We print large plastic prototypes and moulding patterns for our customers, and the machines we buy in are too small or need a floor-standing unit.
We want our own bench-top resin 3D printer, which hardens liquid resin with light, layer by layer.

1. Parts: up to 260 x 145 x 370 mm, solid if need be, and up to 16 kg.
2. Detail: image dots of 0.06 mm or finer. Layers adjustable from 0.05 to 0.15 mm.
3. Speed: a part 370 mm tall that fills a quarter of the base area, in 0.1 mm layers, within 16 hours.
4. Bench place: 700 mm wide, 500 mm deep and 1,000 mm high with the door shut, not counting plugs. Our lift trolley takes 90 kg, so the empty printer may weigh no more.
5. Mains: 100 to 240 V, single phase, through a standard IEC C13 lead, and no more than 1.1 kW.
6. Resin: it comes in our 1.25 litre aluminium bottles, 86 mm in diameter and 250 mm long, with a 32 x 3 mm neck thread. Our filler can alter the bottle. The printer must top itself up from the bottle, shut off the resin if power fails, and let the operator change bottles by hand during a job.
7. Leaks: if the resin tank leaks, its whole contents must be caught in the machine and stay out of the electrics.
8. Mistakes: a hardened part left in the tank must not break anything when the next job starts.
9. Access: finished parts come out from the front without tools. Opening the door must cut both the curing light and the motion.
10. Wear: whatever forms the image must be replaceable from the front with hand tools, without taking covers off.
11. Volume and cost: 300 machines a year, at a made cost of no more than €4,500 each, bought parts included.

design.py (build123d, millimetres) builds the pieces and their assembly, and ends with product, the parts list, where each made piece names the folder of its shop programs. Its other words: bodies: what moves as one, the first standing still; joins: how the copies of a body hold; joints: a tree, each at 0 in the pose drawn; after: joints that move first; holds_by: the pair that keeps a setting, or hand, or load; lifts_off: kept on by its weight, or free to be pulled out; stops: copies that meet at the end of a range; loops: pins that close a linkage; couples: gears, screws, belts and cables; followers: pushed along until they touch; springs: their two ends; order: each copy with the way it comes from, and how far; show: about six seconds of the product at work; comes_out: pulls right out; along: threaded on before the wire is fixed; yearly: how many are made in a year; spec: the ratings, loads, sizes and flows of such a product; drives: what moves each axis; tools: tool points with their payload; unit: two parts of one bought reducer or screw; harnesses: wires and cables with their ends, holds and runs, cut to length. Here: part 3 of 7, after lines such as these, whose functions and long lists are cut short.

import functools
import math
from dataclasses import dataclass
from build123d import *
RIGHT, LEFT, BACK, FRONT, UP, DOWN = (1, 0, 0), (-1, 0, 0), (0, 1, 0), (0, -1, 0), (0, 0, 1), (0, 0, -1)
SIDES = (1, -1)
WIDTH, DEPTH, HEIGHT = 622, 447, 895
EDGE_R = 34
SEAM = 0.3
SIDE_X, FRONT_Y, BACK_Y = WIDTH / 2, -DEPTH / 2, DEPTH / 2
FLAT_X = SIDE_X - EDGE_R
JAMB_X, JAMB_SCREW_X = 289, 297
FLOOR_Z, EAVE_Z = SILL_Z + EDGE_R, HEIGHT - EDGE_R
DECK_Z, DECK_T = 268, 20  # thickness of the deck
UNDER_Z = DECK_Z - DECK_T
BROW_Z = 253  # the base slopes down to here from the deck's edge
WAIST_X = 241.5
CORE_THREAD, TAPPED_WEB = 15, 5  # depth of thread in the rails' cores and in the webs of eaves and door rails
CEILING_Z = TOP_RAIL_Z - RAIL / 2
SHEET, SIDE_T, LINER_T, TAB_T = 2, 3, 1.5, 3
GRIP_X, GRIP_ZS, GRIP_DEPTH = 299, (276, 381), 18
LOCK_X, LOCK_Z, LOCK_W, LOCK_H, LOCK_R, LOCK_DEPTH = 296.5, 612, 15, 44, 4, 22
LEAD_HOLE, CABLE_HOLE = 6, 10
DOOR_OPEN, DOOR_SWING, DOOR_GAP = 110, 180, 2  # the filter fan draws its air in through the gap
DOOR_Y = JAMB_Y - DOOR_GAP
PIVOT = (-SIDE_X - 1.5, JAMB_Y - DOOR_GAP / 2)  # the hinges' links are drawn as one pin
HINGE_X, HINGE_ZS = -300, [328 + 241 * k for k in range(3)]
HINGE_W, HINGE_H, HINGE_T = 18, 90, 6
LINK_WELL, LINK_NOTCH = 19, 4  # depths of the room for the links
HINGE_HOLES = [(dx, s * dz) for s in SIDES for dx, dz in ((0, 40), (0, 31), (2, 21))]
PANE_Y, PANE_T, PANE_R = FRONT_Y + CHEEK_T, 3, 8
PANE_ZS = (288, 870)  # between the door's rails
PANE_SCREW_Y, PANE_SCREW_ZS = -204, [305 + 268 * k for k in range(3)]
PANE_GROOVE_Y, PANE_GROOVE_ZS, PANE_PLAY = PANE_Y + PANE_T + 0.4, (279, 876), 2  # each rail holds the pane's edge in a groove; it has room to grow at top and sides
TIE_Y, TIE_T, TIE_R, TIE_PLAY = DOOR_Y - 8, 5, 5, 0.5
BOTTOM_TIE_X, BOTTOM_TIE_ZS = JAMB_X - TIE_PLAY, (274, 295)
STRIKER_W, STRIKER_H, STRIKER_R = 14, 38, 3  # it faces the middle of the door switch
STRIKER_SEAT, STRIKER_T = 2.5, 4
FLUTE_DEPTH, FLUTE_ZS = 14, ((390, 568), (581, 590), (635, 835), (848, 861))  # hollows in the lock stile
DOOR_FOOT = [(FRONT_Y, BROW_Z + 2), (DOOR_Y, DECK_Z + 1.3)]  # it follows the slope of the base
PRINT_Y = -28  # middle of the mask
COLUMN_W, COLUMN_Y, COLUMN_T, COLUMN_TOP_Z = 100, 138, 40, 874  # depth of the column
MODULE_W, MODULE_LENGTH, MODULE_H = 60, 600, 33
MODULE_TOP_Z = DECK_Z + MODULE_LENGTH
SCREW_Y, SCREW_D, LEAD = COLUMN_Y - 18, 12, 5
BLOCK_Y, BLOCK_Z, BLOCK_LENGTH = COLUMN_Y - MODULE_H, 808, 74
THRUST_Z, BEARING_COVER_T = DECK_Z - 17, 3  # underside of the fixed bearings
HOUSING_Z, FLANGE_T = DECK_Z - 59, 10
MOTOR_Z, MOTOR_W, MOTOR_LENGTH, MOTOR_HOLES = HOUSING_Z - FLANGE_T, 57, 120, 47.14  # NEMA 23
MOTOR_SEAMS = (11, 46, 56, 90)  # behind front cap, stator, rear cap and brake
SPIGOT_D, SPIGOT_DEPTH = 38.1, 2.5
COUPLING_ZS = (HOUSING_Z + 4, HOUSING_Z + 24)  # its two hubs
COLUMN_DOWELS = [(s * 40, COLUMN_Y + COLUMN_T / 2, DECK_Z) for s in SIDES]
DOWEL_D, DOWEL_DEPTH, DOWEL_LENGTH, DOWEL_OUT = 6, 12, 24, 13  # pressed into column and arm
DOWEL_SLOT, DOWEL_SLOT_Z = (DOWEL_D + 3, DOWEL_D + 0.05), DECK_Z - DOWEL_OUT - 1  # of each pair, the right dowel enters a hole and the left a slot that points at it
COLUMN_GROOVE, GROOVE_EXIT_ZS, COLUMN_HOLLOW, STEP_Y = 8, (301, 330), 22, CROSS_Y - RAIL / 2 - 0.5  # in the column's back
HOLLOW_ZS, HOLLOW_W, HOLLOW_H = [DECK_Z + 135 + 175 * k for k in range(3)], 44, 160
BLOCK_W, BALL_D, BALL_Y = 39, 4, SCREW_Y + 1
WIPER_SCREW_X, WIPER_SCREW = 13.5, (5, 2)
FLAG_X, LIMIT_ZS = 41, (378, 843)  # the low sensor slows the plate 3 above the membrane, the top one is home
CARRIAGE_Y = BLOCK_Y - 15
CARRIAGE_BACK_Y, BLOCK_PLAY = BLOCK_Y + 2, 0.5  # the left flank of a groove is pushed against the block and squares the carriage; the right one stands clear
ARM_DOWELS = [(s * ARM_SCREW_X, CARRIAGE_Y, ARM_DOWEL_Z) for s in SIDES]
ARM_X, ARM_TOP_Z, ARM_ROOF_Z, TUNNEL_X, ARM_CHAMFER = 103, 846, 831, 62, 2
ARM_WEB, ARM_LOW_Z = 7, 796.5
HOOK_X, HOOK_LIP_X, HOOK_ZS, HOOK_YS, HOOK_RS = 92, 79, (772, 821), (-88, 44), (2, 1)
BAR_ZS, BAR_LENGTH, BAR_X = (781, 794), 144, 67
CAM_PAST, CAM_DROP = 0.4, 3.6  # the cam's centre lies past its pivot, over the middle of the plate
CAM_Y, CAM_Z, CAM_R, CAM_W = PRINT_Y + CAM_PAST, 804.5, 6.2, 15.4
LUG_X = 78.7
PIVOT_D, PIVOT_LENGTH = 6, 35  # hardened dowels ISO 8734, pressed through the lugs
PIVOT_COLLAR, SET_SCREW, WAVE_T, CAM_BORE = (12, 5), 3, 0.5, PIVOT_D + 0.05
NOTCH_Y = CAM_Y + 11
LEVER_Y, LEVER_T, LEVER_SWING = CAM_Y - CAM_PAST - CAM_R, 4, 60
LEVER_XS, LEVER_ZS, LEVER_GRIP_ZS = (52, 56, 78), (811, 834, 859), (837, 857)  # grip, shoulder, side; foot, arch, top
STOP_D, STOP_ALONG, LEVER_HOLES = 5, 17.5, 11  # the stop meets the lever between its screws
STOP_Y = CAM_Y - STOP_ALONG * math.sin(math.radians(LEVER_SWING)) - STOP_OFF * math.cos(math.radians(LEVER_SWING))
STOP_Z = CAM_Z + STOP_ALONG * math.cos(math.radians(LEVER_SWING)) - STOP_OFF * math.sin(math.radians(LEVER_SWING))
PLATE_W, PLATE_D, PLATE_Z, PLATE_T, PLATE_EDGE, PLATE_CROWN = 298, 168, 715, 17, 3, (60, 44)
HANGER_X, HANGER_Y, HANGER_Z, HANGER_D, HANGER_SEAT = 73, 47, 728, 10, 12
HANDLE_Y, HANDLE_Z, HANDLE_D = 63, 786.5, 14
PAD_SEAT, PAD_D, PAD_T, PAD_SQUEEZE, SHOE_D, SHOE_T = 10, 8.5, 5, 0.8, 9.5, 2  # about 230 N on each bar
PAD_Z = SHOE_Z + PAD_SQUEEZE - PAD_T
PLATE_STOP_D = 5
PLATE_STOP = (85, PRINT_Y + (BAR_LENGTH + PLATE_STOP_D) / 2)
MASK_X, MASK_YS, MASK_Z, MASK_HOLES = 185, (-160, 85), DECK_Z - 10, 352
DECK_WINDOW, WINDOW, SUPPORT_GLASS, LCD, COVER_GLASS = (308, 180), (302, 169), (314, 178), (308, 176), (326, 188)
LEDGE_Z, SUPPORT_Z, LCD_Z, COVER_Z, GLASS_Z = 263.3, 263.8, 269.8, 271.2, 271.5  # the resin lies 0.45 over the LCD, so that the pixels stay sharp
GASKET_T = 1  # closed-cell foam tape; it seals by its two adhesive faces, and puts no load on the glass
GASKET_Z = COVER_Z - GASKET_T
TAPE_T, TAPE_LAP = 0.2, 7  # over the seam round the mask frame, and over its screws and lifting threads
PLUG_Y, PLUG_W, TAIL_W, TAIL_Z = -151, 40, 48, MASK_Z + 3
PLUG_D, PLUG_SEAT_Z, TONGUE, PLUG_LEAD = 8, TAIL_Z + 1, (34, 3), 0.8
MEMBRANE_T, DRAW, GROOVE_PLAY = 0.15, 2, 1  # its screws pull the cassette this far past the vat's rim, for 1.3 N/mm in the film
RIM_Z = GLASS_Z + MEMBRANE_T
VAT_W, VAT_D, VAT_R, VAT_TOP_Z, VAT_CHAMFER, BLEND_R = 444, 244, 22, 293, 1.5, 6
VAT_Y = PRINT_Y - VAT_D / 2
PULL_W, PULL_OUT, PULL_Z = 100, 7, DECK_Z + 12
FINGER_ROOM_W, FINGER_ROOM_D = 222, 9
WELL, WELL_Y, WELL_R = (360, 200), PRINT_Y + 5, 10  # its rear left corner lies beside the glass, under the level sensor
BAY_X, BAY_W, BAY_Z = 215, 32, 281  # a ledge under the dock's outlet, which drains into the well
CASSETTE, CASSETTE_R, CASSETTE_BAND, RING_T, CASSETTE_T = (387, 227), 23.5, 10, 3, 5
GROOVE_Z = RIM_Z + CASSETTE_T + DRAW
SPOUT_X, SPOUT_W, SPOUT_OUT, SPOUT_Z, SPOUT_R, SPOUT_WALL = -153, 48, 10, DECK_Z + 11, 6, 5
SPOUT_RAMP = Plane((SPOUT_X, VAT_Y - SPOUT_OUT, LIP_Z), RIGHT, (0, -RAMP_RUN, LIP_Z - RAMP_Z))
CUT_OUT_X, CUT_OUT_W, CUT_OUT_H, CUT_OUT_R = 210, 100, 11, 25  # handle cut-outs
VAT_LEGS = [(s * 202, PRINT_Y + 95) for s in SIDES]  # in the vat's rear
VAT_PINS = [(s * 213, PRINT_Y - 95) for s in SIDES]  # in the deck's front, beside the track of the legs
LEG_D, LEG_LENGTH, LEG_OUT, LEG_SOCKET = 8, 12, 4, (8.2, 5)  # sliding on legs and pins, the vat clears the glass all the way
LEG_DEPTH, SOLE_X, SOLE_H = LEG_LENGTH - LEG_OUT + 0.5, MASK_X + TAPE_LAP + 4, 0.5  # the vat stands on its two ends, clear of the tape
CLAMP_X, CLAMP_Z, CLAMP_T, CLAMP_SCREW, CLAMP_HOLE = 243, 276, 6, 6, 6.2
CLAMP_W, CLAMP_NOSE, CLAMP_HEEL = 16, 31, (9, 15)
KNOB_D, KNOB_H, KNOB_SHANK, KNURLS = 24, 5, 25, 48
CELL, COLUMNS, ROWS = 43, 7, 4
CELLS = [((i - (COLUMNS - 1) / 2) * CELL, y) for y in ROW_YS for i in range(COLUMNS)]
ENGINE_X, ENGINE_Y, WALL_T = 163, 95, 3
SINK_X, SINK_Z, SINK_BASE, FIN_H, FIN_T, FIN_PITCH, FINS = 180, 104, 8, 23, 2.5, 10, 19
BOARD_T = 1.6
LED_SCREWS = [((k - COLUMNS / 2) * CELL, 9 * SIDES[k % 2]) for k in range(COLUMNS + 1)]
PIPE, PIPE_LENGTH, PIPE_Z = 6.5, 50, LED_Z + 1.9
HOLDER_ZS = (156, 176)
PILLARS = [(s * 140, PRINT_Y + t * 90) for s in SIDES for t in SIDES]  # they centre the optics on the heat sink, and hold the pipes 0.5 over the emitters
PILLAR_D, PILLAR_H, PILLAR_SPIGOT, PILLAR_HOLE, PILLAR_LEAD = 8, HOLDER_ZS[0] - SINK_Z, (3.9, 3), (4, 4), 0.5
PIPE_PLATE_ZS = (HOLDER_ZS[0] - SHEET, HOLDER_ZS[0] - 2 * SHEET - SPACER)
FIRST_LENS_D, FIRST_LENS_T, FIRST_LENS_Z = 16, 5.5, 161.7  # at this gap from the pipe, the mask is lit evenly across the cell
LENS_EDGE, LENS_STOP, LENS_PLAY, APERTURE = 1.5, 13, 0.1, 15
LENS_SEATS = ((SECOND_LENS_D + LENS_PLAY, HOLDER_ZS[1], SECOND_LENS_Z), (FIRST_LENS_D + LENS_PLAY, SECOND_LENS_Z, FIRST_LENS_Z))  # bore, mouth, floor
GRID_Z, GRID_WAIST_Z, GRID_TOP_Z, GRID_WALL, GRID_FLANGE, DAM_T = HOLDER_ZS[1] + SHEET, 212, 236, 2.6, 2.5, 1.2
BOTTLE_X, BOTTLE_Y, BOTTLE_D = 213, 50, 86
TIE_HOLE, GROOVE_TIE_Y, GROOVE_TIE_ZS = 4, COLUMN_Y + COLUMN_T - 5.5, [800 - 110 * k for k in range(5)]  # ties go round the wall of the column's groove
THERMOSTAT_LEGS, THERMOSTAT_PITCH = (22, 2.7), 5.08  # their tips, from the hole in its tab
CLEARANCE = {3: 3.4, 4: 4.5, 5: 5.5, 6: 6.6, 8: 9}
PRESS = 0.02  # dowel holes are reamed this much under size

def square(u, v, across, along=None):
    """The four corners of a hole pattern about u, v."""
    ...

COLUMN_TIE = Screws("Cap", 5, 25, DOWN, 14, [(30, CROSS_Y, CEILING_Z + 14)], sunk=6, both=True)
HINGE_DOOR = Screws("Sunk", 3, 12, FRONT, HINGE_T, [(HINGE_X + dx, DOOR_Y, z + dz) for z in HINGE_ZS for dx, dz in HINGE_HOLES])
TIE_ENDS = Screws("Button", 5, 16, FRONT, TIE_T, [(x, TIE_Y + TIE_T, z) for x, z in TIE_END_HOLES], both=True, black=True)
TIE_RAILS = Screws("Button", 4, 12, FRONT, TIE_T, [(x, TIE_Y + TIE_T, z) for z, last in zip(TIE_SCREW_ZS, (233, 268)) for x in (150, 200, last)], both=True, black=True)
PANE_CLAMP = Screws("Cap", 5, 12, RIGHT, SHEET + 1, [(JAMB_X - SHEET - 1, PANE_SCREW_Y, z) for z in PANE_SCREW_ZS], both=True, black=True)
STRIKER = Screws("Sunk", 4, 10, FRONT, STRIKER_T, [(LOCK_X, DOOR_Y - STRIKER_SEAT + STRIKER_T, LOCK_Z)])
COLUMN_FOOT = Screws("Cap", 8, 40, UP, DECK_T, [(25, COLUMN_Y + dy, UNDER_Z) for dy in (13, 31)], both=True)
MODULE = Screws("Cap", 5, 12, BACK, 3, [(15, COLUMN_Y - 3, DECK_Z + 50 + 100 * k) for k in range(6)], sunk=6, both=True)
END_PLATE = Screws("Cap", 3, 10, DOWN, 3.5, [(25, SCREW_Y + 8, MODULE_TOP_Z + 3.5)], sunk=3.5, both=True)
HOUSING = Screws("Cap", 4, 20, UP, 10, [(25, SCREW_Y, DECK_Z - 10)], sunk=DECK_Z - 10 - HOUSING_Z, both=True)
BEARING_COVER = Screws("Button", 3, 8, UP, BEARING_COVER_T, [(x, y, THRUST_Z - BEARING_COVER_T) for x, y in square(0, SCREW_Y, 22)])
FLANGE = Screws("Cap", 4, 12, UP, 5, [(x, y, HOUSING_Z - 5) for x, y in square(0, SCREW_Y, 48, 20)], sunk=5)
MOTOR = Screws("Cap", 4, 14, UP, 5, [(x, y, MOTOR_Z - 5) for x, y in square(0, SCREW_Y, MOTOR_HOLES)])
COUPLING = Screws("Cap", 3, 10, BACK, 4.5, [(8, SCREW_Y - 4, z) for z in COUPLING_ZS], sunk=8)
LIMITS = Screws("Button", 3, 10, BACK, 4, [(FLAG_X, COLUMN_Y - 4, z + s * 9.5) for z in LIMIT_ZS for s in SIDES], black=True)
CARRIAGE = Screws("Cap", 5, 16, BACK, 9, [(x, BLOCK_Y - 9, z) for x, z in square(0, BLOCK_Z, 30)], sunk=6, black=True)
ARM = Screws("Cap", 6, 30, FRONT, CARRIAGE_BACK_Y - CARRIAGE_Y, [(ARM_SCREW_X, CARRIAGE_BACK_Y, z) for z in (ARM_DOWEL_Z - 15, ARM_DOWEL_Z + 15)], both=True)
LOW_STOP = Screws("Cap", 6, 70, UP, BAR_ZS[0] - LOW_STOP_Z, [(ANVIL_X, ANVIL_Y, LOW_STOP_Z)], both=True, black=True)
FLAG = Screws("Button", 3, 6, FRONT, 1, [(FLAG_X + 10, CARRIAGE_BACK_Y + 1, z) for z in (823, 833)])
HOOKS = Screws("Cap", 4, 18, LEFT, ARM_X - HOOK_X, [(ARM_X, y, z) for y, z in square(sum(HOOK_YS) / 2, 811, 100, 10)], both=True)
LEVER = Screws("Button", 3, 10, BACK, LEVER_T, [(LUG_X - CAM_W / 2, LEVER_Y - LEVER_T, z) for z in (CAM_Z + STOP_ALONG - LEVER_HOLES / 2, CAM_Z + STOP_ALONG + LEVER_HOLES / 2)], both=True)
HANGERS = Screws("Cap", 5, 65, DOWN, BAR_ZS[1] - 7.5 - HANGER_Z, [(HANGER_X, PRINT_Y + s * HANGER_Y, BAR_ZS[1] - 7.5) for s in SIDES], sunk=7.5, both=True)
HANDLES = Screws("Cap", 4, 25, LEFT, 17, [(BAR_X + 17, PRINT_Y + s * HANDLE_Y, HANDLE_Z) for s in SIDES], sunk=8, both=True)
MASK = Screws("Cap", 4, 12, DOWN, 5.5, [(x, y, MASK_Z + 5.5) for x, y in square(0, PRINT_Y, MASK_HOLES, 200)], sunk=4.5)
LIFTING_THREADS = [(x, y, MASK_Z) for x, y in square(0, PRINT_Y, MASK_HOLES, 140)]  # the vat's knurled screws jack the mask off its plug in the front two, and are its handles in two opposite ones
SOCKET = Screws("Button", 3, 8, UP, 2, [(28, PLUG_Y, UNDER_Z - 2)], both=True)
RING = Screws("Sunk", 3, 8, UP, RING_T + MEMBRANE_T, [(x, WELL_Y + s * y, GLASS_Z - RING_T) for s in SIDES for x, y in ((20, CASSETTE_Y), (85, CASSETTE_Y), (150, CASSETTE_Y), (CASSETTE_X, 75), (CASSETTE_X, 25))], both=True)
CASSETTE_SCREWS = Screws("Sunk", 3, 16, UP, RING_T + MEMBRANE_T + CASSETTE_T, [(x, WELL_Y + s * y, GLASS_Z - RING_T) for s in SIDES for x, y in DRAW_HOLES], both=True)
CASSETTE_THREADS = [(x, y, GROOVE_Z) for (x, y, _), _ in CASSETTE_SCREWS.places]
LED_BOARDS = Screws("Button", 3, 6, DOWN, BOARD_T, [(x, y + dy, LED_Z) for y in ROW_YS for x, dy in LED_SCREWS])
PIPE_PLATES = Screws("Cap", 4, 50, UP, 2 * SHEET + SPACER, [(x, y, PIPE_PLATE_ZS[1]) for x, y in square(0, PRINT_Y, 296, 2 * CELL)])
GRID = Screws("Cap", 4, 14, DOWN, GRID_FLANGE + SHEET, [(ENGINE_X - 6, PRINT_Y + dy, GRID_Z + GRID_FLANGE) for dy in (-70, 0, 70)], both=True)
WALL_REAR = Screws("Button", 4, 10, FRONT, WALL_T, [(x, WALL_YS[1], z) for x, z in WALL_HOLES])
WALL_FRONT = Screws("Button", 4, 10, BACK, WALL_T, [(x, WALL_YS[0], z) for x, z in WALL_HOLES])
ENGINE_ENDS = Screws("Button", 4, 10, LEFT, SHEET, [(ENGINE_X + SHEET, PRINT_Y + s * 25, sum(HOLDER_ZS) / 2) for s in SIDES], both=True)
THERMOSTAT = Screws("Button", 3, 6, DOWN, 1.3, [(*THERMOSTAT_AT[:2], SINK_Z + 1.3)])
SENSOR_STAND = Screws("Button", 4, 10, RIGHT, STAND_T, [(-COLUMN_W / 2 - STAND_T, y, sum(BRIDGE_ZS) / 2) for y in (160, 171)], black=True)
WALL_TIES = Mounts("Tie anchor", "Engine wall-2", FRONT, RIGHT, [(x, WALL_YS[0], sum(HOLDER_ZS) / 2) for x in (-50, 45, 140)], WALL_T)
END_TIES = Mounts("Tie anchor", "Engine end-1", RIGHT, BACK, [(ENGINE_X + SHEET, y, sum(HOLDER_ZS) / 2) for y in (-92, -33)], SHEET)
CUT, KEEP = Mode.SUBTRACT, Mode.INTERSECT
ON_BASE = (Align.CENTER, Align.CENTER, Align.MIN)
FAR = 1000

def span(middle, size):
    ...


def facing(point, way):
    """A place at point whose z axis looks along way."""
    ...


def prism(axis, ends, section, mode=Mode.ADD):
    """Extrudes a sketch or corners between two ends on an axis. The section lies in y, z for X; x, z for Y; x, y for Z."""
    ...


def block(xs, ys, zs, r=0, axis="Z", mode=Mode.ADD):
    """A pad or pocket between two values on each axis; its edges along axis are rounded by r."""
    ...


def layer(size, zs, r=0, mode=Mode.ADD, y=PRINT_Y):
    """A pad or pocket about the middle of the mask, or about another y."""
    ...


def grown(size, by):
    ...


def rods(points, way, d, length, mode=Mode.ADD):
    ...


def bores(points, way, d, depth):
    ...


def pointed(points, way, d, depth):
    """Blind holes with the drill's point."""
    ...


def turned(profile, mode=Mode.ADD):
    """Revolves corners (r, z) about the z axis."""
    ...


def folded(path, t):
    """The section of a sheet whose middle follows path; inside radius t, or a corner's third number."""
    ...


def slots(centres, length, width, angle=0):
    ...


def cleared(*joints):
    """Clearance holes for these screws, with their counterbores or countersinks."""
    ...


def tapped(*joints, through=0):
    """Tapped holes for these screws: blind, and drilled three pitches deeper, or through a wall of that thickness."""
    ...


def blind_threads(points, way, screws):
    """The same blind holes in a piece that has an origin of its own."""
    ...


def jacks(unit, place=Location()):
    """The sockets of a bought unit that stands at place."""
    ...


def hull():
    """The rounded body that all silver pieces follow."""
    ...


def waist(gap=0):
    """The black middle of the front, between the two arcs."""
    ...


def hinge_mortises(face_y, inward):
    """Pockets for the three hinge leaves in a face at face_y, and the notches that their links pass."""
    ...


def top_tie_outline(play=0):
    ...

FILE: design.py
@functools.cache
def stile():
    """What both stiles share, drawn on the right."""
    with BuildPart(mode=Mode.PRIVATE) as bar:
        prism("X", (0, SIDE_X), DOOR_FOOT + [(DOOR_Y, HEIGHT), (FRONT_Y, HEIGHT)])
        add(hull(), mode=KEEP)
        prism("Y", (-FAR, 0), waist(), CUT)
        block((0, JAMB_X), (PANE_Y, 0), PANE_ZS, PANE_R + 0.5, "Y", CUT)
        block((0, JAMB_X), (TIE_Y, 0), (BOTTOM_TIE_ZS[0] - TIE_PLAY, sum(PANE_ZS) / 2), TIE_R + TIE_PLAY, "Y", CUT)  # seats of the ties
        prism("Y", (TIE_Y, 0), top_tie_outline(TIE_PLAY), CUT)
        tapped(TIE_ENDS, PANE_CLAMP)
    return bar.part


def make_hinge_stile():
    with BuildPart() as bar:
        mirror(stile(), Plane.YZ)
        hinge_mortises(DOOR_Y, -1)
        tapped(HINGE_DOOR)
    return bar.part


def make_lock_stile():
    with BuildPart() as bar:
        add(stile())
        for zs in FLUTE_ZS:
            block((JAMB_X + 3, SIDE_X - 3), (DOOR_Y - FLUTE_DEPTH, DOOR_Y), zs, 4, "Y", CUT)
        block((GRIP_X, SIDE_X - 3), (DOOR_Y - FLUTE_DEPTH, DOOR_Y), GRIP_ZS, 4, "Y", CUT)  # pull, facing the post's finger recess
        block((FLAT_X, LOCK_X + STRIKER_W / 2 + 0.2), (DOOR_Y - STRIKER_SEAT, DOOR_Y), span(LOCK_Z, STRIKER_H + 0.4), STRIKER_R + 0.2, "Y", CUT)
        tapped(STRIKER)
    return bar.part


def make_door_top_rail():
    xs, wall, low = span(0, 2 * (FLAT_X - 0.2)), 3, PANE_ZS[1]
    lip_y, lip_z = PANE_GROOVE_Y + wall, low - PANE_PLAY
    with BuildPart() as hollow:
        prism("X", xs, [(FRONT_Y + wall, EAVE_Z), (FRONT_Y + wall, HEIGHT - wall, EDGE_R - wall), (TIE_Y, HEIGHT - wall), (TIE_Y, EAVE_Z)])
        block(xs, (lip_y, TIE_Y - TAPPED_WEB), (low + wall, HEIGHT), mode=KEEP)
        fillet(hollow.edges().filter_by(Axis.X), 1)
    with BuildPart() as rail:
        prism("X", xs, [(FRONT_Y, EAVE_Z), (FRONT_Y, HEIGHT, EDGE_R), (DOOR_Y, HEIGHT), (DOOR_Y, HEIGHT - 10), (TIE_Y, HEIGHT - 10), (TIE_Y, EAVE_Z)])
        prism("X", xs, [(-FAR, 0), (-FAR, lip_z), (lip_y, lip_z), (lip_y, low), (0, low), (0, 0)], CUT)
        add(hollow.part, mode=CUT)
        block(xs, (PANE_Y, PANE_GROOVE_Y), PANE_GROOVE_ZS, mode=CUT)
        tapped(TIE_RAILS, through=TAPPED_WEB)
    return rail.part


def make_door_bottom_rail():
    xs, wall, high = (-WAIST_X, WAIST_X), 3, PANE_ZS[0]
    ledge_z, web_y, lip_y, under = BOTTOM_TIE_ZS[0] - TIE_PLAY, TIE_Y - TAPPED_WEB, PANE_GROOVE_Y + wall, PANE_GROOVE_ZS[0] - wall
    hollow = [(FRONT_Y + wall, BROW_Z + 6), (web_y, DECK_Z), (web_y, high - wall), (lip_y, high - wall), (lip_y, under), (FRONT_Y + wall, under)]
    with BuildPart() as rail:
        prism("X", xs, DOOR_FOOT + [(DOOR_Y, ledge_z), (TIE_Y, ledge_z), (TIE_Y, high), (FRONT_Y, high, 1)])
        prism("X", xs, [(y, z, 1) for y, z in hollow], CUT)
        block(xs, (PANE_Y, PANE_GROOVE_Y), PANE_GROOVE_ZS, mode=CUT)
        tapped(TIE_RAILS, through=TAPPED_WEB)
    return rail.part


def make_door_tie():
    with BuildPart() as tie:
        block((-BOTTOM_TIE_X, BOTTOM_TIE_X), (TIE_Y, TIE_Y + TIE_T), BOTTOM_TIE_ZS, TIE_R, "Y")
        cleared(TIE_ENDS, TIE_RAILS)
    return tie.part


def make_door_top_tie():
    with BuildPart() as tie:
        prism("Y", (TIE_Y, TIE_Y + TIE_T), top_tie_outline())
        cleared(TIE_ENDS, TIE_RAILS)
    return tie.part


def make_door_pane():
    """Its corners step back from the stiles; between them, its edges reach into the rails."""
    side, foot_x, head_x, r = JAMB_X - PANE_PLAY, WAIST_X - 3, FLAT_X - PANE_R, 3
    foot, low, high, head = PANE_GROOVE_ZS[0], PANE_ZS[0] + SEAM, PANE_ZS[1] - PANE_PLAY, PANE_GROOVE_ZS[1] - PANE_PLAY
    half = [(foot_x, foot, r), (foot_x, low, r), (side, low, PANE_R), (side, high, PANE_R), (head_x, high, r), (head_x, head, r)]
    with BuildPart() as pane:
        prism("Y", (PANE_Y, PANE_Y + PANE_T), half + [(-x, *rest) for x, *rest in reversed(half)])
    return pane.part


@functools.cache
def make_lock_pane_clamp():
    """Its open slots let it be pushed onto the pane before the screws are tightened."""
    mid, slot = SHEET / 2, CLEARANCE[PANE_CLAMP.d]
    with BuildPart() as clamp:
        prism("Z", (PANE_ZS[0] + PANE_R + 1, PANE_ZS[1] - PANE_R - 1), folded([(WAIST_X - 10, PANE_Y + PANE_T + mid), (JAMB_X - mid, PANE_Y + PANE_T + mid), (JAMB_X - mid, DOOR_Y - 1)], SHEET))
        prism("Y", (-FAR, 0), waist(), CUT)
        prism("X", (JAMB_X - SHEET, JAMB_X), slots([(DOOR_Y, z) for z in PANE_SCREW_ZS], 2 * (DOOR_Y - PANE_SCREW_Y) + slot, slot), CUT)
    return clamp.part


def make_hinge_pane_clamp():
    with BuildPart() as clamp:
        mirror(make_lock_pane_clamp(), Plane.YZ)
    return clamp.part


def make_striker():
    with BuildPart() as striker:
        block(span(LOCK_X, STRIKER_W), (DOOR_Y - STRIKER_SEAT, DOOR_Y - STRIKER_SEAT + STRIKER_T), span(LOCK_Z, STRIKER_H), STRIKER_R, "Y")
        cleared(STRIKER)
    return striker.part


def make_door_bumper():
    with BuildPart() as bumper:
        turned([(0, 0), (4, 0), (3.35, -DOOR_GAP), (0, -DOOR_GAP)])
    return bumper.part


def hinge_leaf(inward, knuckles):
    """One mortised leaf about the hinge's pin, with its links."""
    x, face = HINGE_X - PIVOT[0], inward * DOOR_GAP / 2
    block(span(x, HINGE_W), (face, face + inward * HINGE_T), span(0, HINGE_H), HINGE_W / 2, "Y")
    block(span(x, 15.6), (face, face + inward * (LINK_WELL - 1)), span(0, 31.6), 5, "Y")
    block(span(x + 1, 10), (face, face + inward * 14), span(0, 26), 2, "Y", CUT)
    for zs in knuckles:
        block((0, 7), (face, face + inward * (LINK_NOTCH - 1)), zs)
        rods([(0, 0, zs[0])], UP, 6, zs[1] - zs[0])
    with Locations(*[facing((x + dx, face, dz), (0, inward, 0)) for dx, dz in HINGE_HOLES]):
        Cylinder(CLEARANCE[3] / 2, HINGE_T, align=ON_BASE, mode=CUT)
        Cone(3.36, 1.36, 2, align=ON_BASE, mode=CUT)


def make_post_leaf():
    with BuildPart() as leaf:
        hinge_leaf(1, [(-10, -5), (5.1, 10)])
        rods([(0, 0, -10)], UP, 3, 20)
    return leaf.part


def make_door_leaf():
    with BuildPart() as leaf:
        hinge_leaf(-1, [(-5, 5)])
        bores([(0, 0, -5)], UP, 3.06, 10)
    return leaf.part


# ---------------------------------------------------------------- Z stage
def make_column():
    back_y = COLUMN_Y + COLUMN_T
    with BuildPart() as column:
        block(span(0, COLUMN_W), (COLUMN_Y, back_y), (DECK_Z, COLUMN_TOP_Z))
        block((-COLUMN_W / 2, -MODULE_W / 2), (COLUMN_Y - 2, COLUMN_Y), (DECK_Z, COLUMN_TOP_Z))  # the rail's datum shoulder
        block(span(0, COLUMN_W), (STEP_Y, back_y), (CEILING_Z, HEIGHT), mode=CUT)
        block(span(FLAG_X, COLUMN_GROOVE), (back_y - COLUMN_GROOVE, back_y), (DECK_Z, HEIGHT), mode=CUT)  # cable groove
        block((FLAG_X, COLUMN_W), (back_y - COLUMN_GROOVE, back_y), GROOVE_EXIT_ZS, mode=CUT)
        bores([(COLUMN_W / 2, GROOVE_TIE_Y, z) for z in GROOVE_TIE_ZS], LEFT, TIE_HOLE, COLUMN_W / 2 - FLAG_X)
        bores([(FLAG_X, COLUMN_Y, z) for z in LIMIT_ZS], BACK, LEAD_HOLE, COLUMN_T)
        pointed(COLUMN_DOWELS, UP, DOWEL_D - PRESS, DOWEL_DEPTH)
        for z in HOLLOW_ZS:
            block(span(0, HOLLOW_W), (back_y - COLUMN_HOLLOW, back_y), span(z, HOLLOW_H), 10, "Y", CUT)
        tapped(COLUMN_FOOT, COLUMN_TIE, MODULE, LIMITS, SENSOR_STAND)
    return column.part


def make_z_rail():
    with BuildPart() as rail:
        block(span(0, MODULE_W), (COLUMN_Y - 23, COLUMN_Y), (DECK_Z, MODULE_TOP_Z), 0.8)
        block(span(0, 40), (0, COLUMN_Y - 8.5), (DECK_Z, MODULE_TOP_Z), 1, mode=CUT)
        bores([(s * BLOCK_W / 2, BALL_Y, DECK_Z) for s in SIDES], UP, BALL_D, MODULE_LENGTH)  # ball tracks
        cleared(MODULE)
        tapped(END_PLATE, HOUSING, through=12)
    return rail.part


def make_z_block():
    with BuildPart() as nut:
        block(span(0, BLOCK_W), (BLOCK_Y, COLUMN_Y - 9.5), span(BLOCK_Z, 51))
        block(span(0, BLOCK_W), (BLOCK_Y + 3, COLUMN_Y - 9.5), span(BLOCK_Z, BLOCK_LENGTH))  # end caps and wipers
        rods([(s * BLOCK_W / 2, BALL_Y, BLOCK_Z - BLOCK_LENGTH / 2) for s in SIDES], UP, BALL_D - 0.06, BLOCK_LENGTH)  # rows of balls
        rods([(s * WIPER_SCREW_X, BLOCK_Y + 7, BLOCK_Z - BLOCK_LENGTH / 2) for s in SIDES], DOWN, *WIPER_SCREW)  # heads of the wiper's screws
        fillet(nut.edges().group_by(Axis.Z)[0], 1)
        nipple = (WIPER_SCREW_X, BLOCK_Y + 7, BLOCK_Z + BLOCK_LENGTH / 2)
        rods([nipple], UP, 6, 3)  # grease nipple for nut and tracks
        rods([nipple], UP, 4, 7)
        bores([(0, SCREW_Y, DECK_Z)], UP, SCREW_D + 0.1, MODULE_LENGTH)
        tapped(CARRIAGE, through=8.5)
    return nut.part


def make_z_screw():
    r, shoulder, turns = SCREW_D / 2, THRUST_Z + 14, MODULE_LENGTH // LEAD
    top = shoulder + turns * LEAD
    with BuildSketch(Plane.XY.offset(shoulder), mode=Mode.PRIVATE) as section:
        with BuildLine():
            ThreePointArc((0, r), (-r, 0), (0, -r))
            ThreePointArc((0, -r), (r - 1.2, 0), (0, r))  # the ball track, a gothic arch drawn as a wave
        make_face()
    end = section.sketch.face()
    flanks = [f for f in Solid.extrude_linear_with_rotation(end, (0, 0, shoulder), (0, 0, LEAD), 360).faces() if f.geom_type != GeomType.PLANE]
    with BuildPart() as screw:
        add(Solid(Shell([end, Pos(Z=top - shoulder) * end] + [Pos(Z=k * LEAD) * f for k in range(turns) for f in flanks])))
        rods([(0, 0, shoulder)], DOWN, 8, shoulder - COUPLING_ZS[1] + 6)
        turned([(0, top), (4.2, top), (4.2, MODULE_TOP_Z), (3, MODULE_TOP_Z), (3, MODULE_TOP_Z + 5.5), (0, MODULE_TOP_Z + 5.5)])
    return screw.part


def make_z_housing():
    with BuildPart() as housing:
        block(span(0, MODULE_W), (BLOCK_Y, COLUMN_Y), (HOUSING_Z, DECK_Z), 2)
        block(span(0, 34), (0, COLUMN_Y - 3), (HOUSING_Z, THRUST_Z), 3, mode=CUT)  # the coupling is tightened from the front
        bores([(0, SCREW_Y, THRUST_Z)], UP, SCREW_D + 1, DECK_Z - THRUST_Z)
        bores([(0, SCREW_Y, THRUST_Z)], UP, 22, 14)
        cleared(HOUSING)
        tapped(FLANGE, BEARING_COVER, through=9)
    return housing.part


def make_z_bearing_cover():
    with BuildPart() as cover:  # it clamps the outer rings and bears the head's weight
        block(span(0, 33), span(SCREW_Y, 29), (THRUST_Z - BEARING_COVER_T, THRUST_Z), 3)
        bores([(0, SCREW_Y, THRUST_Z)], DOWN, 18, BEARING_COVER_T)
        cleared(BEARING_COVER)
    return cover.part


def make_z_lock_nut():
    """M8 x 1; it bears on the inner rings at z = 0."""
    with BuildPart() as nut:
        rods([(0, 0, 0)], DOWN, 11.5, BEARING_COVER_T + 0.5)
        block(span(0, 12), span(0, 12), (-7, -BEARING_COVER_T - 0.5), 2)
        bores([(0, 0, 0)], DOWN, 8, 7)
    return nut.part


def make_z_end_plate():
    with BuildPart() as plate:
        block(span(0, MODULE_W - 1), (BLOCK_Y + 2, COLUMN_Y), (MODULE_TOP_Z, MODULE_TOP_Z + 7), 1)
        bores([(0, SCREW_Y, MODULE_TOP_Z)], UP, 15, 6)
        bores([(s * 25, BLOCK_Y + 2, MODULE_TOP_Z + 3.5) for s in SIDES], BACK, 3, 6)
        cleared(END_PLATE)
    return plate.part


def make_ring(bore, outside, length):
    """A plain tube standing on z = 0."""
    with BuildPart() as ring:
        Cylinder(outside / 2, length, align=ON_BASE)
        Cylinder(bore / 2, length, align=ON_BASE, mode=CUT)
    return ring.part


def make_coupling():
    with BuildPart() as coupling:
        rods([(0, SCREW_Y, COUPLING_ZS[0])], UP, 20, COUPLING_ZS[1] - COUPLING_ZS[0])
        rods([(0, SCREW_Y, z - 5) for z in COUPLING_ZS], UP, 25, 10)
        bores([(0, SCREW_Y, MOTOR_Z)], UP, 8, THRUST_Z - MOTOR_Z)
        for z in COUPLING_ZS:
            block((0, 13), span(SCREW_Y, 1), span(z, 12), mode=CUT)
        cleared(COUPLING)
        tapped(COUPLING, through=12)
    return coupling.part


def make_motor_flange():
    with BuildPart() as flange:  # NEMA 23 mount
        block(span(0, MODULE_W), span(SCREW_Y, MODULE_W), (MOTOR_Z, HOUSING_Z), 4)
        bores([(0, SCREW_Y, MOTOR_Z)], UP, SPIGOT_D + 0.05, SPIGOT_DEPTH)
        bores([(0, SCREW_Y, MOTOR_Z)], UP, 28, FLANGE_T)
        cleared(FLANGE)
        tapped(MOTOR, through=FLANGE_T)
    return flange.part


def make_z_motor():
    with BuildPart() as motor:  # NEMA 23 with brake, encoder and drive
        block(span(0, MOTOR_W), span(0, MOTOR_W), (-MOTOR_LENGTH, 0), 4)
        for x, y in square(0, 0, MOTOR_W):
            block(span(x, 20), span(y, 20), (-MOTOR_LENGTH, -MOTOR.grip), 4, mode=CUT)
        for z in MOTOR_SEAMS:
            with Locations((0, 0, -z)), PolarLocations(MOTOR_W / 2, 4):
                Box(1, MOTOR_W, 1, mode=CUT)
        rods([(0, 0, 0)], UP, SPIGOT_D, 1.6)
        bores([(x, y, 0) for x, y in square(0, 0, MOTOR_HOLES)], DOWN, 5, MOTOR.grip)
        bores([(0, 0, -40)], UP, 8.06, 42)
        jacks("Z motor", on_screw(MOTOR_Z))
    return motor.part


def make_z_motor_shaft():
    with BuildPart() as shaft:
        rods([(0, 0, -40)], UP, 8, 40 + 21)
    return shaft.part


def make_limit_sensor():
    with BuildPart() as sensor:
        block(span(0, 14), span(0, 26), (0, 4), 2)
        block(span(0, 14), span(0, 6), (0, 18))
        block(span(0, 5), span(0, 6), (8, 18), mode=CUT)
        bores([(0, s * 9.5, 0) for s in SIDES], UP, CLEARANCE[3], 4)
    return sensor.part


# ---------------------------------------------------------------- Head and build plate
def make_carriage():
    with BuildPart() as carriage:
        block((-HOOK_X, HOOK_X), (CARRIAGE_Y, CARRIAGE_BACK_Y), (BAR_ZS[0], ARM_TOP_Z), 3, "Y")
        block((-BLOCK_W / 2, BLOCK_W / 2 + BLOCK_PLAY), (BLOCK_Y, CARRIAGE_BACK_Y), (BAR_ZS[0], ARM_TOP_Z), mode=CUT)
        bores(ARM_DOWELS[:1], BACK, DOWEL_D, ARM.grip)
        prism("Y", (CARRIAGE_Y, CARRIAGE_BACK_Y), slots([(x, z) for x, _, z in ARM_DOWELS[1:]], *DOWEL_SLOT), CUT)
        cleared(CARRIAGE, ARM)
        tapped(FLAG, LOW_STOP)
    return carriage.part


def make_arm():
    ys, low = (HOOK_YS[0], CARRIAGE_Y), ARM_LOW_Z
    half = [(TUNNEL_X, ARM_ROOF_Z), (TUNNEL_X, low), (HOOK_X, low), (HOOK_X, ARM_ROOF_Z), (ARM_X, ARM_ROOF_Z), (ARM_X, ARM_TOP_Z - ARM_CHAMFER), (ARM_X - ARM_CHAMFER, ARM_TOP_Z)]
    with BuildPart() as arm:
        prism("Y", ys, half + [(-x, z) for x, z in reversed(half)])
        block((-LUG_X, LUG_X), (-FAR, NOTCH_Y), (low, ARM_TOP_Z), mode=CUT)
        for s in SIDES:
            bores([(s * LUG_X, CAM_Y, CAM_Z)], (s, 0, 0), PIVOT_D - PRESS, HOOK_X - LUG_X)
            bores([(s * LUG_X, STOP_Y, STOP_Z)], (s, 0, 0), STOP_D - PRESS, HOOK_X - LUG_X)
            bores([(s * PLATE_STOP[0], PLATE_STOP[1], low)], UP, PLATE_STOP_D - PRESS, DOWEL_DEPTH)
        block(span(0, 2 * TUNNEL_X - 16), (NOTCH_Y + 12, CARRIAGE_Y - 12), (low, ARM_TOP_Z - ARM_WEB), 11, mode=CUT)
        pointed(ARM_DOWELS, FRONT, DOWEL_D - PRESS, DOWEL_DEPTH)
        tapped(ARM, HOOKS)
    return arm.part


def make_hook():
    low, high = HOOK_ZS
    with BuildPart() as hook:
        prism("Y", HOOK_YS, [(HOOK_LIP_X, low), (ARM_X, low, HOOK_RS[0]), (ARM_X, high, HOOK_RS[1]), (HOOK_X, high), (HOOK_X, BAR_ZS[0]), (HOOK_LIP_X, BAR_ZS[0])])
        cleared(HOOKS)  # the play in these holes levels the plate
    return hook.part


def make_cam():
    """About its pivot; the heel at the top stops it past centre."""
    front, back, heel = -CAM_PAST - CAM_R, -CAM_PAST + CAM_R, NOTCH_Y - CAM_Y
    with BuildPart() as cam:
        prism("X", span(0, CAM_W), [(front, -CAM_DROP - CAM_R, CAM_R), (back, -CAM_DROP - CAM_R, CAM_R), (back, 20, 4), (heel, 26), (heel, 38, 2), (front, 38)])
        bores([(-CAM_W / 2, 0, 0)], RIGHT, CAM_BORE, CAM_W)
        blind_threads([(0, front, z - CAM_Z) for _, _, z in LEVER.seats], BACK, LEVER)
    return cam.part


def make_lever():
    (grip, shoulder, side), (foot, arch, top), (low, high) = LEVER_XS, LEVER_ZS, LEVER_GRIP_ZS
    half = [(grip, low, 4), (shoulder, arch, 4), (TUNNEL_X, arch, 2), (TUNNEL_X, foot, 2), (side, foot, 2), (side, top, 4), (shoulder, top, 4), (grip, high, 4)]
    with BuildPart() as lever:
        prism("Y", (LEVER_Y - LEVER_T, LEVER_Y), half + [(-x, *rest) for x, *rest in reversed(half)])
        cleared(LEVER)
    return lever.part


def make_pivot_collar():
    """It is pushed up against the wave washer and locked."""
    d, length = PIVOT_COLLAR
    with BuildPart() as collar:
        add(make_ring(PIVOT_D, d, length))
        bores([(0, 0, length / 2)], RIGHT, SET_SCREW, d)
    return collar.part


def make_set_screw():
    """It is as long as it is thick, and its top is z = 0."""
    r = SET_SCREW / 2
    with BuildPart() as screw:
        turned([(0, -SET_SCREW), (r - 0.5, -SET_SCREW), (r, 0.5 - SET_SCREW), (r, 0), (0, 0)])
        hex_socket(r, 0, 1.2)
    return screw.part


def make_flag():
    with BuildPart() as flag:
        prism("Z", (818, 838), folded([(FLAG_X + 16, CARRIAGE_BACK_Y + 0.5), (FLAG_X, CARRIAGE_BACK_Y + 0.5), (FLAG_X, COLUMN_Y - 10)], 1))
        cleared(FLAG)
    return flag.part


def make_build_plate():
    """Its back is vaulted both ways, so that resin runs off."""
    with BuildPart() as plate:
        layer((PLATE_W, PLATE_D), (PLATE_Z, PLATE_Z + PLATE_T), 4)
        for axis, middle, rim, crown in zip("YX", (0, PRINT_Y), (PLATE_W, PLATE_D), PLATE_CROWN):
            with BuildSketch(mode=Mode.PRIVATE) as vault:
                with BuildLine():
                    for s in SIDES:
                        TangentArc((s * crown / 2, PLATE_T), (s * rim / 2, PLATE_EDGE), tangent=(s, 0))
                    Polyline((rim / 2, PLATE_EDGE), (rim / 2, 0), (-rim / 2, 0), (-rim / 2, PLATE_EDGE))
                    Line((-crown / 2, PLATE_T), (crown / 2, PLATE_T))
                make_face()
            prism(axis, (-FAR, FAR), Pos(middle, PLATE_Z) * vault.sketch, KEEP)
        bores([(x, y, HANGER_Z) for (x, y, _), _ in HANGERS.places], UP, HANGER_SEAT, PLATE_T)
        tapped(HANGERS)
    return plate.part


def make_plate_post():
    return make_ring(CLEARANCE[5], HANGER_D, BAR_ZS[0] - HANGER_Z)


def make_plate_bar():
    low, high = BAR_ZS
    y0, y1 = span(PRINT_Y, BAR_LENGTH)
    with BuildPart() as bar:
        prism("X", (BAR_X, HOOK_X - 0.2), [(y0 + 3, low), (y1 - 3, low), (y1, low + 1), (y1, high - 1), (y1 - 3, high), (y0 + 3, high), (y0, high - 1), (y0, low + 1)])
        bores([(HANGER_X, PRINT_Y, high)], DOWN, PAD_SEAT, high - PAD_Z)
        cleared(HANGERS, HANDLES)
    return bar.part


def make_plate_handle():
    with BuildPart() as handle:
        rods([(0, 0, -BAR_X)], UP, HANDLE_D, 2 * BAR_X)
        for s in SIDES:
            blind_threads([(0, 0, s * BAR_X)], (0, 0, -s), HANDLES)
    return handle.part


def make_cam_pad():
    with BuildPart() as pad:
        Cylinder(PAD_D / 2, PAD_T, align=ON_BASE)
    return pad.part


def make_cam_shoe():
    """The cam slides on it, and so leaves the plate at its stops. Its etched face is bonded to the pad."""
    with BuildPart() as shoe:
        Cylinder(SHOE_D / 2, SHOE_T, align=ON_BASE)
    return shoe.part

# ---------------------------------------------------------------- Mask and vat
def make_mask_frame():
    flex_y = PRINT_Y - SUPPORT_GLASS[1] / 2
    with BuildPart() as frame:
        block((-MASK_X, MASK_X), MASK_YS, (MASK_Z, DECK_Z), 8)
        layer(COVER_GLASS, (DECK_Z, GASKET_Z), 10)
        layer(grown(SUPPORT_GLASS, 1), (LEDGE_Z, GLASS_Z), 4, CUT)
        layer(WINDOW, (MASK_Z, GLASS_Z), 4, CUT)
        block(span(0, TAIL_W), (PLUG_Y - 6, flex_y + 12), (MASK_Z, TAIL_Z), 4, mode=CUT)  # way of the panel's tail
        block(span(0, TAIL_W), (flex_y - 2, flex_y + 12), (MASK_Z, GLASS_Z), 4, mode=CUT)
        block(span(0, PLUG_W + 0.1), span(PLUG_Y, PLUG_D + 0.1), (TAIL_Z, PLUG_SEAT_Z), 2, mode=CUT)  # it locates the plug
        bores(LIFTING_THREADS, UP, CLAMP_SCREW, DECK_Z - MASK_Z)  # M6
        cleared(MASK)
    return frame.part


def make_mask_tape():
    """Self-adhesive; it is renewed with the mask."""
    zs = (DECK_Z, DECK_Z + TAPE_T)
    with BuildPart() as tape:
        block(span(0, 2 * (MASK_X + TAPE_LAP)), (MASK_YS[0] - TAPE_LAP, MASK_YS[1] + TAPE_LAP), zs, 8 + TAPE_LAP)
        layer(grown(COVER_GLASS, 0.5), zs, 10.5, CUT)
    return tape.part


def make_pane(size, zs, r):
    """The two glasses and the LCD."""
    with BuildPart() as pane:
        layer(size, zs, r)
    return pane.part


def make_glass_bed():
    with BuildPart() as bed:
        layer(SUPPORT_GLASS, (LEDGE_Z, SUPPORT_Z), 4)
        layer(WINDOW, (LEDGE_Z, SUPPORT_Z), 4, CUT)
    return bed.part


def make_mask_gasket():
    zs = (GASKET_Z, GASKET_Z + GASKET_T)
    with BuildPart() as gasket:
        layer(COVER_GLASS, zs, 10)
        layer(grown(SUPPORT_GLASS, 1), zs, 4, CUT)
    return gasket.part


def make_mask_plug():
    with BuildPart() as plug:
        block(span(0, PLUG_W), span(PLUG_Y, PLUG_D), (MASK_Z, PLUG_SEAT_Z), 2)
        block(span(0, TONGUE[0]), span(PLUG_Y, TONGUE[1]), (MASK_Z - 5, MASK_Z))
        chamfer(plug.edges().group_by(Axis.Z)[0], PLUG_LEAD)
    return plug.part


def make_mask_socket():
    with BuildPart() as socket:  # its body floats 0.6 each way in its flange, and is drawn in one with it
        block(span(0, 66), span(PLUG_Y, 10), (UNDER_Z - 2, UNDER_Z), 2)
        block(span(0, PLUG_W), span(PLUG_Y, PLUG_D), (UNDER_Z - 6, MASK_Z - 0.5))
        block(span(0, TONGUE[0] + 0.2), span(PLUG_Y, TONGUE[1] + 0.2), (MASK_Z - 5.5, MASK_Z), mode=CUT)
        chamfer(socket.faces().sort_by(Axis.Z)[-1].inner_wires()[0].edges(), PLUG_LEAD)
        cleared(SOCKET)
        jacks("Mask socket")
    return socket.part


def make_vat():
    (x0, x1), (left, right), back = span(0, VAT_W), span(SPOUT_X, SPOUT_W), VAT_Y + VAT_D
    pull = [(-PULL_W / 2 - BLEND_R, VAT_Y, BLEND_R), (-PULL_W / 2, VAT_Y - PULL_OUT, 6), (PULL_W / 2, VAT_Y - PULL_OUT, 6), (PULL_W / 2 + BLEND_R, VAT_Y, BLEND_R)]
    room_x = FINGER_ROOM_W / 2
    room = [(room_x - 2, VAT_Y + FINGER_ROOM_D, BLEND_R), (room_x + 2, VAT_Y, BLEND_R), (room_x + 8, VAT_Y), (room_x + 8, VAT_Y - 20)]
    with BuildPart() as vat:
        prism("Z", (DECK_Z, VAT_TOP_Z), [(x1, VAT_Y, VAT_R), (x1, back, VAT_R), (x0, back, VAT_R), (x0, VAT_Y, VAT_R), *pull])
        prism("Y", (VAT_Y - SPOUT_OUT, VAT_Y), [(left, VAT_TOP_Z), (left, SPOUT_Z, SPOUT_R), (right, SPOUT_Z, SPOUT_R), (right, VAT_TOP_Z)])
        fillet(vat.edges().filter_by_position(Axis.Y, VAT_Y - 0.1, VAT_Y + 0.1).filter_by_position(Axis.X, left - 0.1, right + 0.1).filter_by_position(Axis.Z, SPOUT_Z - 0.1, VAT_TOP_Z - 1), BLEND_R)
        chamfer(vat.edges().group_by(Axis.Z)[-1], VAT_CHAMFER)
        prism("Z", (DECK_Z, PULL_Z), room + [(-x, *rest) for x, *rest in reversed(room)], CUT)  # finger room under the pull, blended into the front
        with BuildSketch(SPOUT_RAMP):
            RectangleRounded(SPOUT_W - 2 * SPOUT_WALL, SPOUT_W, SPOUT_R, align=(Align.CENTER, Align.MIN))
        extrude(amount=SPOUT_W, both=True, mode=CUT)
        block((0, BAY_X), span(BOTTLE_Y, BAY_W), (BAY_Z, VAT_TOP_Z), WELL_R, mode=CUT)
        layer(WELL, (DECK_Z, VAT_TOP_Z), WELL_R, CUT, WELL_Y)
        block((-SOLE_X, SOLE_X), (-FAR, FAR), (DECK_Z, DECK_Z + SOLE_H), mode=CUT)
        layer(grown(CASSETTE, GROOVE_PLAY), (DECK_Z, RIM_Z), CASSETTE_R + GROOVE_PLAY, CUT, WELL_Y)
        prism("Z", (RIM_Z, GROOVE_Z), cassette_band(GROOVE_PLAY), CUT)  # groove round the rim
        for s in SIDES:
            block((s * CUT_OUT_X, s * FAR), span(PRINT_Y, CUT_OUT_W), (CLAMP_Z, CLAMP_Z + CUT_OUT_H), CUT_OUT_R, mode=CUT)
        bores([(x, y, DECK_Z) for x, y in VAT_LEGS], UP, LEG_D - PRESS, LEG_DEPTH)
        bores([(x, y, DECK_Z) for x, y in VAT_PINS], UP, *LEG_SOCKET)
        blind_threads(CASSETTE_THREADS, UP, CASSETTE_SCREWS)
    return vat.part


def cassette_band(play=0):
    with BuildSketch(mode=Mode.PRIVATE) as sketch:
        with Locations((0, WELL_Y)):
            RectangleRounded(*grown(CASSETTE, play), CASSETTE_R + play)
            RectangleRounded(*grown(CASSETTE, -CASSETTE_BAND - play), CASSETTE_R - CASSETTE_BAND - play, mode=CUT)
    return sketch.sketch


def make_membrane_frame():
    with BuildPart() as frame:
        prism("Z", (RIM_Z, RIM_Z + CASSETTE_T), cassette_band())
        tapped(RING, through=CASSETTE_T)
        cleared(CASSETTE_SCREWS)
    return frame.part


def make_membrane():
    # FEP film with a release coat, drawn flat, as cut. Screwed home in its groove, the cassette stretches it over the vat's rim like a drum skin, which tensions it and seals the vat
    with BuildPart() as membrane:
        layer(CASSETTE, (GLASS_Z, GLASS_Z + MEMBRANE_T), CASSETTE_R, y=WELL_Y)
        bores([seat for seat, _ in RING.places + CASSETTE_SCREWS.places], UP, CLEARANCE[3], 2 * RING_T)
    return membrane.part


def make_membrane_ring():
    with BuildPart() as ring:
        prism("Z", (GLASS_Z - RING_T, GLASS_Z), cassette_band())
        cleared(RING, CASSETTE_SCREWS)
    return ring.part


def make_vat_clamp():
    """About its screw, standing on its heel; the nose points to -x."""
    low = CLAMP_Z - DECK_Z
    with BuildPart() as clamp:
        block((-CLAMP_NOSE, CLAMP_HEEL[1]), span(0, CLAMP_W), (0, low + CLAMP_T), 5)
        block((-FAR, CLAMP_HEEL[0]), span(0, CLAMP_W), (0, low), mode=CUT)
        bores([(0, 0, low)], UP, CLAMP_HOLE, CLAMP_T)
    return clamp.part


def make_knurled_screw(d, length, head, height):
    """DIN 653."""
    shank, rim = d / 2, head / 2
    with BuildPart() as screw:
        turned([(0, -length), (shank, -length), (shank, 0), (rim - 0.6, 0), (rim, 0.6), (rim, height - 0.6), (rim - 0.6, height), (0, height)])
        with PolarLocations(rim, KNURLS * head // KNOB_D):
            Box(0.7, 0.7, height, rotation=(0, 0, 45), align=ON_BASE, mode=CUT)
    return screw.part


# ---------------------------------------------------------------- Light engine
def pillar_seats(z, way, holes):
    """Holes for the pillars' spigots, countersunk so that the shoulders sit down."""
    (d, depth), mouths = PILLAR_HOLE, [(x, y, z) for x, y in PILLARS]
    holes(mouths, way, d, depth)
    with Locations(*[facing(mouth, way) for mouth in mouths]):
        Cone(d / 2 + PILLAR_LEAD, d / 2, PILLAR_LEAD, align=ON_BASE, mode=CUT)


def make_heat_sink():
    root = SINK_Z - SINK_BASE
    section = [(PRINT_Y + ENGINE_Y, root), (PRINT_Y + ENGINE_Y, SINK_Z), (PRINT_Y - ENGINE_Y, SINK_Z), (PRINT_Y - ENGINE_Y, root)]
    for k in range(FINS):
        y0, y1 = span(PRINT_Y + (k - (FINS - 1) / 2) * FIN_PITCH, FIN_T)
        section += [(y0, root, 1), (y0, root - FIN_H, 1), (y1, root - FIN_H, 1), (y1, root, 1)]
    with BuildPart() as sink:
        prism("X", (-SINK_X, SINK_X), section)
        pillar_seats(SINK_Z, DOWN, pointed)
        tapped(LED_BOARDS, WALL_REAR, WALL_FRONT, THERMOSTAT)
    return sink.part


def make_optics_pillar():
    """Its lower shoulder is z = 0."""
    d, length = PILLAR_SPIGOT
    with BuildPart() as pillar:
        rods([(0, 0, -length)], UP, d, PILLAR_H + 2 * length)
        chamfer(pillar.edges().filter_by(GeomType.CIRCLE), PILLAR_LEAD)
        Cylinder(PILLAR_D / 2, PILLAR_H, align=ON_BASE)
    return pillar.part


def make_thermostat():
    """TO-220 case, about the hole in its tab."""
    with BuildPart() as thermostat:
        block(span(0, 10), (-3, 16), (0, THERMOSTAT.grip))
        block(span(0, 10), (3.5, 16), (0, 4.5))
        for x in span(0, THERMOSTAT_PITCH):
            block(span(x, 1), (16, THERMOSTAT_LEGS[0]), span(THERMOSTAT_LEGS[1], 0.5))
        bores([(0, 0, 0)], UP, CLEARANCE[3], THERMOSTAT.grip)
    return thermostat.part


def make_led_board():
    """It lies on the heat sink in thermal paste."""
    with BuildPart() as board:
        block((-SINK_X, ENGINE_X - 3), span(0, CELL - 3), (0, BOARD_T), 2)
        bores([(x, y, 0) for x, y in LED_SCREWS], UP, 3.2, BOARD_T)
    return board.part


def make_emitter():
    with BuildPart() as emitter:
        Box(7, 7, 0.9, align=ON_BASE)
        Box(5.5, 5.5, 1.4, align=ON_BASE)
    return emitter.part


def make_light_pipe():
    with BuildPart() as pipe:
        Box(PIPE, PIPE, PIPE_LENGTH, align=ON_BASE)
    return pipe.part


def cell_squares(size, r=0):
    with BuildSketch(mode=Mode.PRIVATE) as sketch:
        with Locations(*CELLS):
            Rectangle(size, size)
        if r:
            fillet(sketch.vertices(), r)
    return sketch.sketch


def make_pipe_plate():
    zs = (PIPE_PLATE_ZS[0], HOLDER_ZS[0])
    with BuildPart() as plate:
        layer((312, 152), zs, 3)
        prism("Z", zs, cell_squares(PIPE + 0.2), CUT)
        cleared(PIPE_PLATES)
    return plate.part


def make_lens_holder():
    with BuildPart() as holder:
        layer((2 * ENGINE_X, 2 * ENGINE_Y), HOLDER_ZS)
        for d, mouth, floor in (*LENS_SEATS, (LENS_STOP, FIRST_LENS_Z, HOLDER_ZS[0])):
            bores([(x, y, mouth) for x, y in CELLS], DOWN, d, mouth - floor)
        pillar_seats(HOLDER_ZS[0], UP, bores)
        tapped(PIPE_PLATES, GRID, WALL_REAR, WALL_FRONT, ENGINE_ENDS, *WALL_TIES.screws, *END_TIES.screws)
    return holder.part


def make_lens(d, edge, middle, cut_to=None):
    """Plano-convex, flat side down; the output lenses are cut square."""
    with BuildPart() as lens:
        with BuildSketch(Plane.XZ):
            with BuildLine():
                Polyline((0, middle), (0, 0), (d / 2, 0), (d / 2, edge))
                TangentArc((0, middle), (d / 2, edge), tangent=(1, 0))
            make_face()
        revolve(axis=Axis.Z)
        if cut_to:
            Box(cut_to, cut_to, 2 * middle, align=ON_BASE, mode=KEEP)
    return lens.part


def make_absorber():
    with BuildPart() as absorber:
        layer((2 * ENGINE_X - 1, 2 * ENGINE_Y - 1), (HOLDER_ZS[1], GRID_Z), 2)
        bores([(x, y, GRID_Z) for x, y in CELLS], DOWN, APERTURE, SHEET)
        cleared(GRID)
    return absorber.part
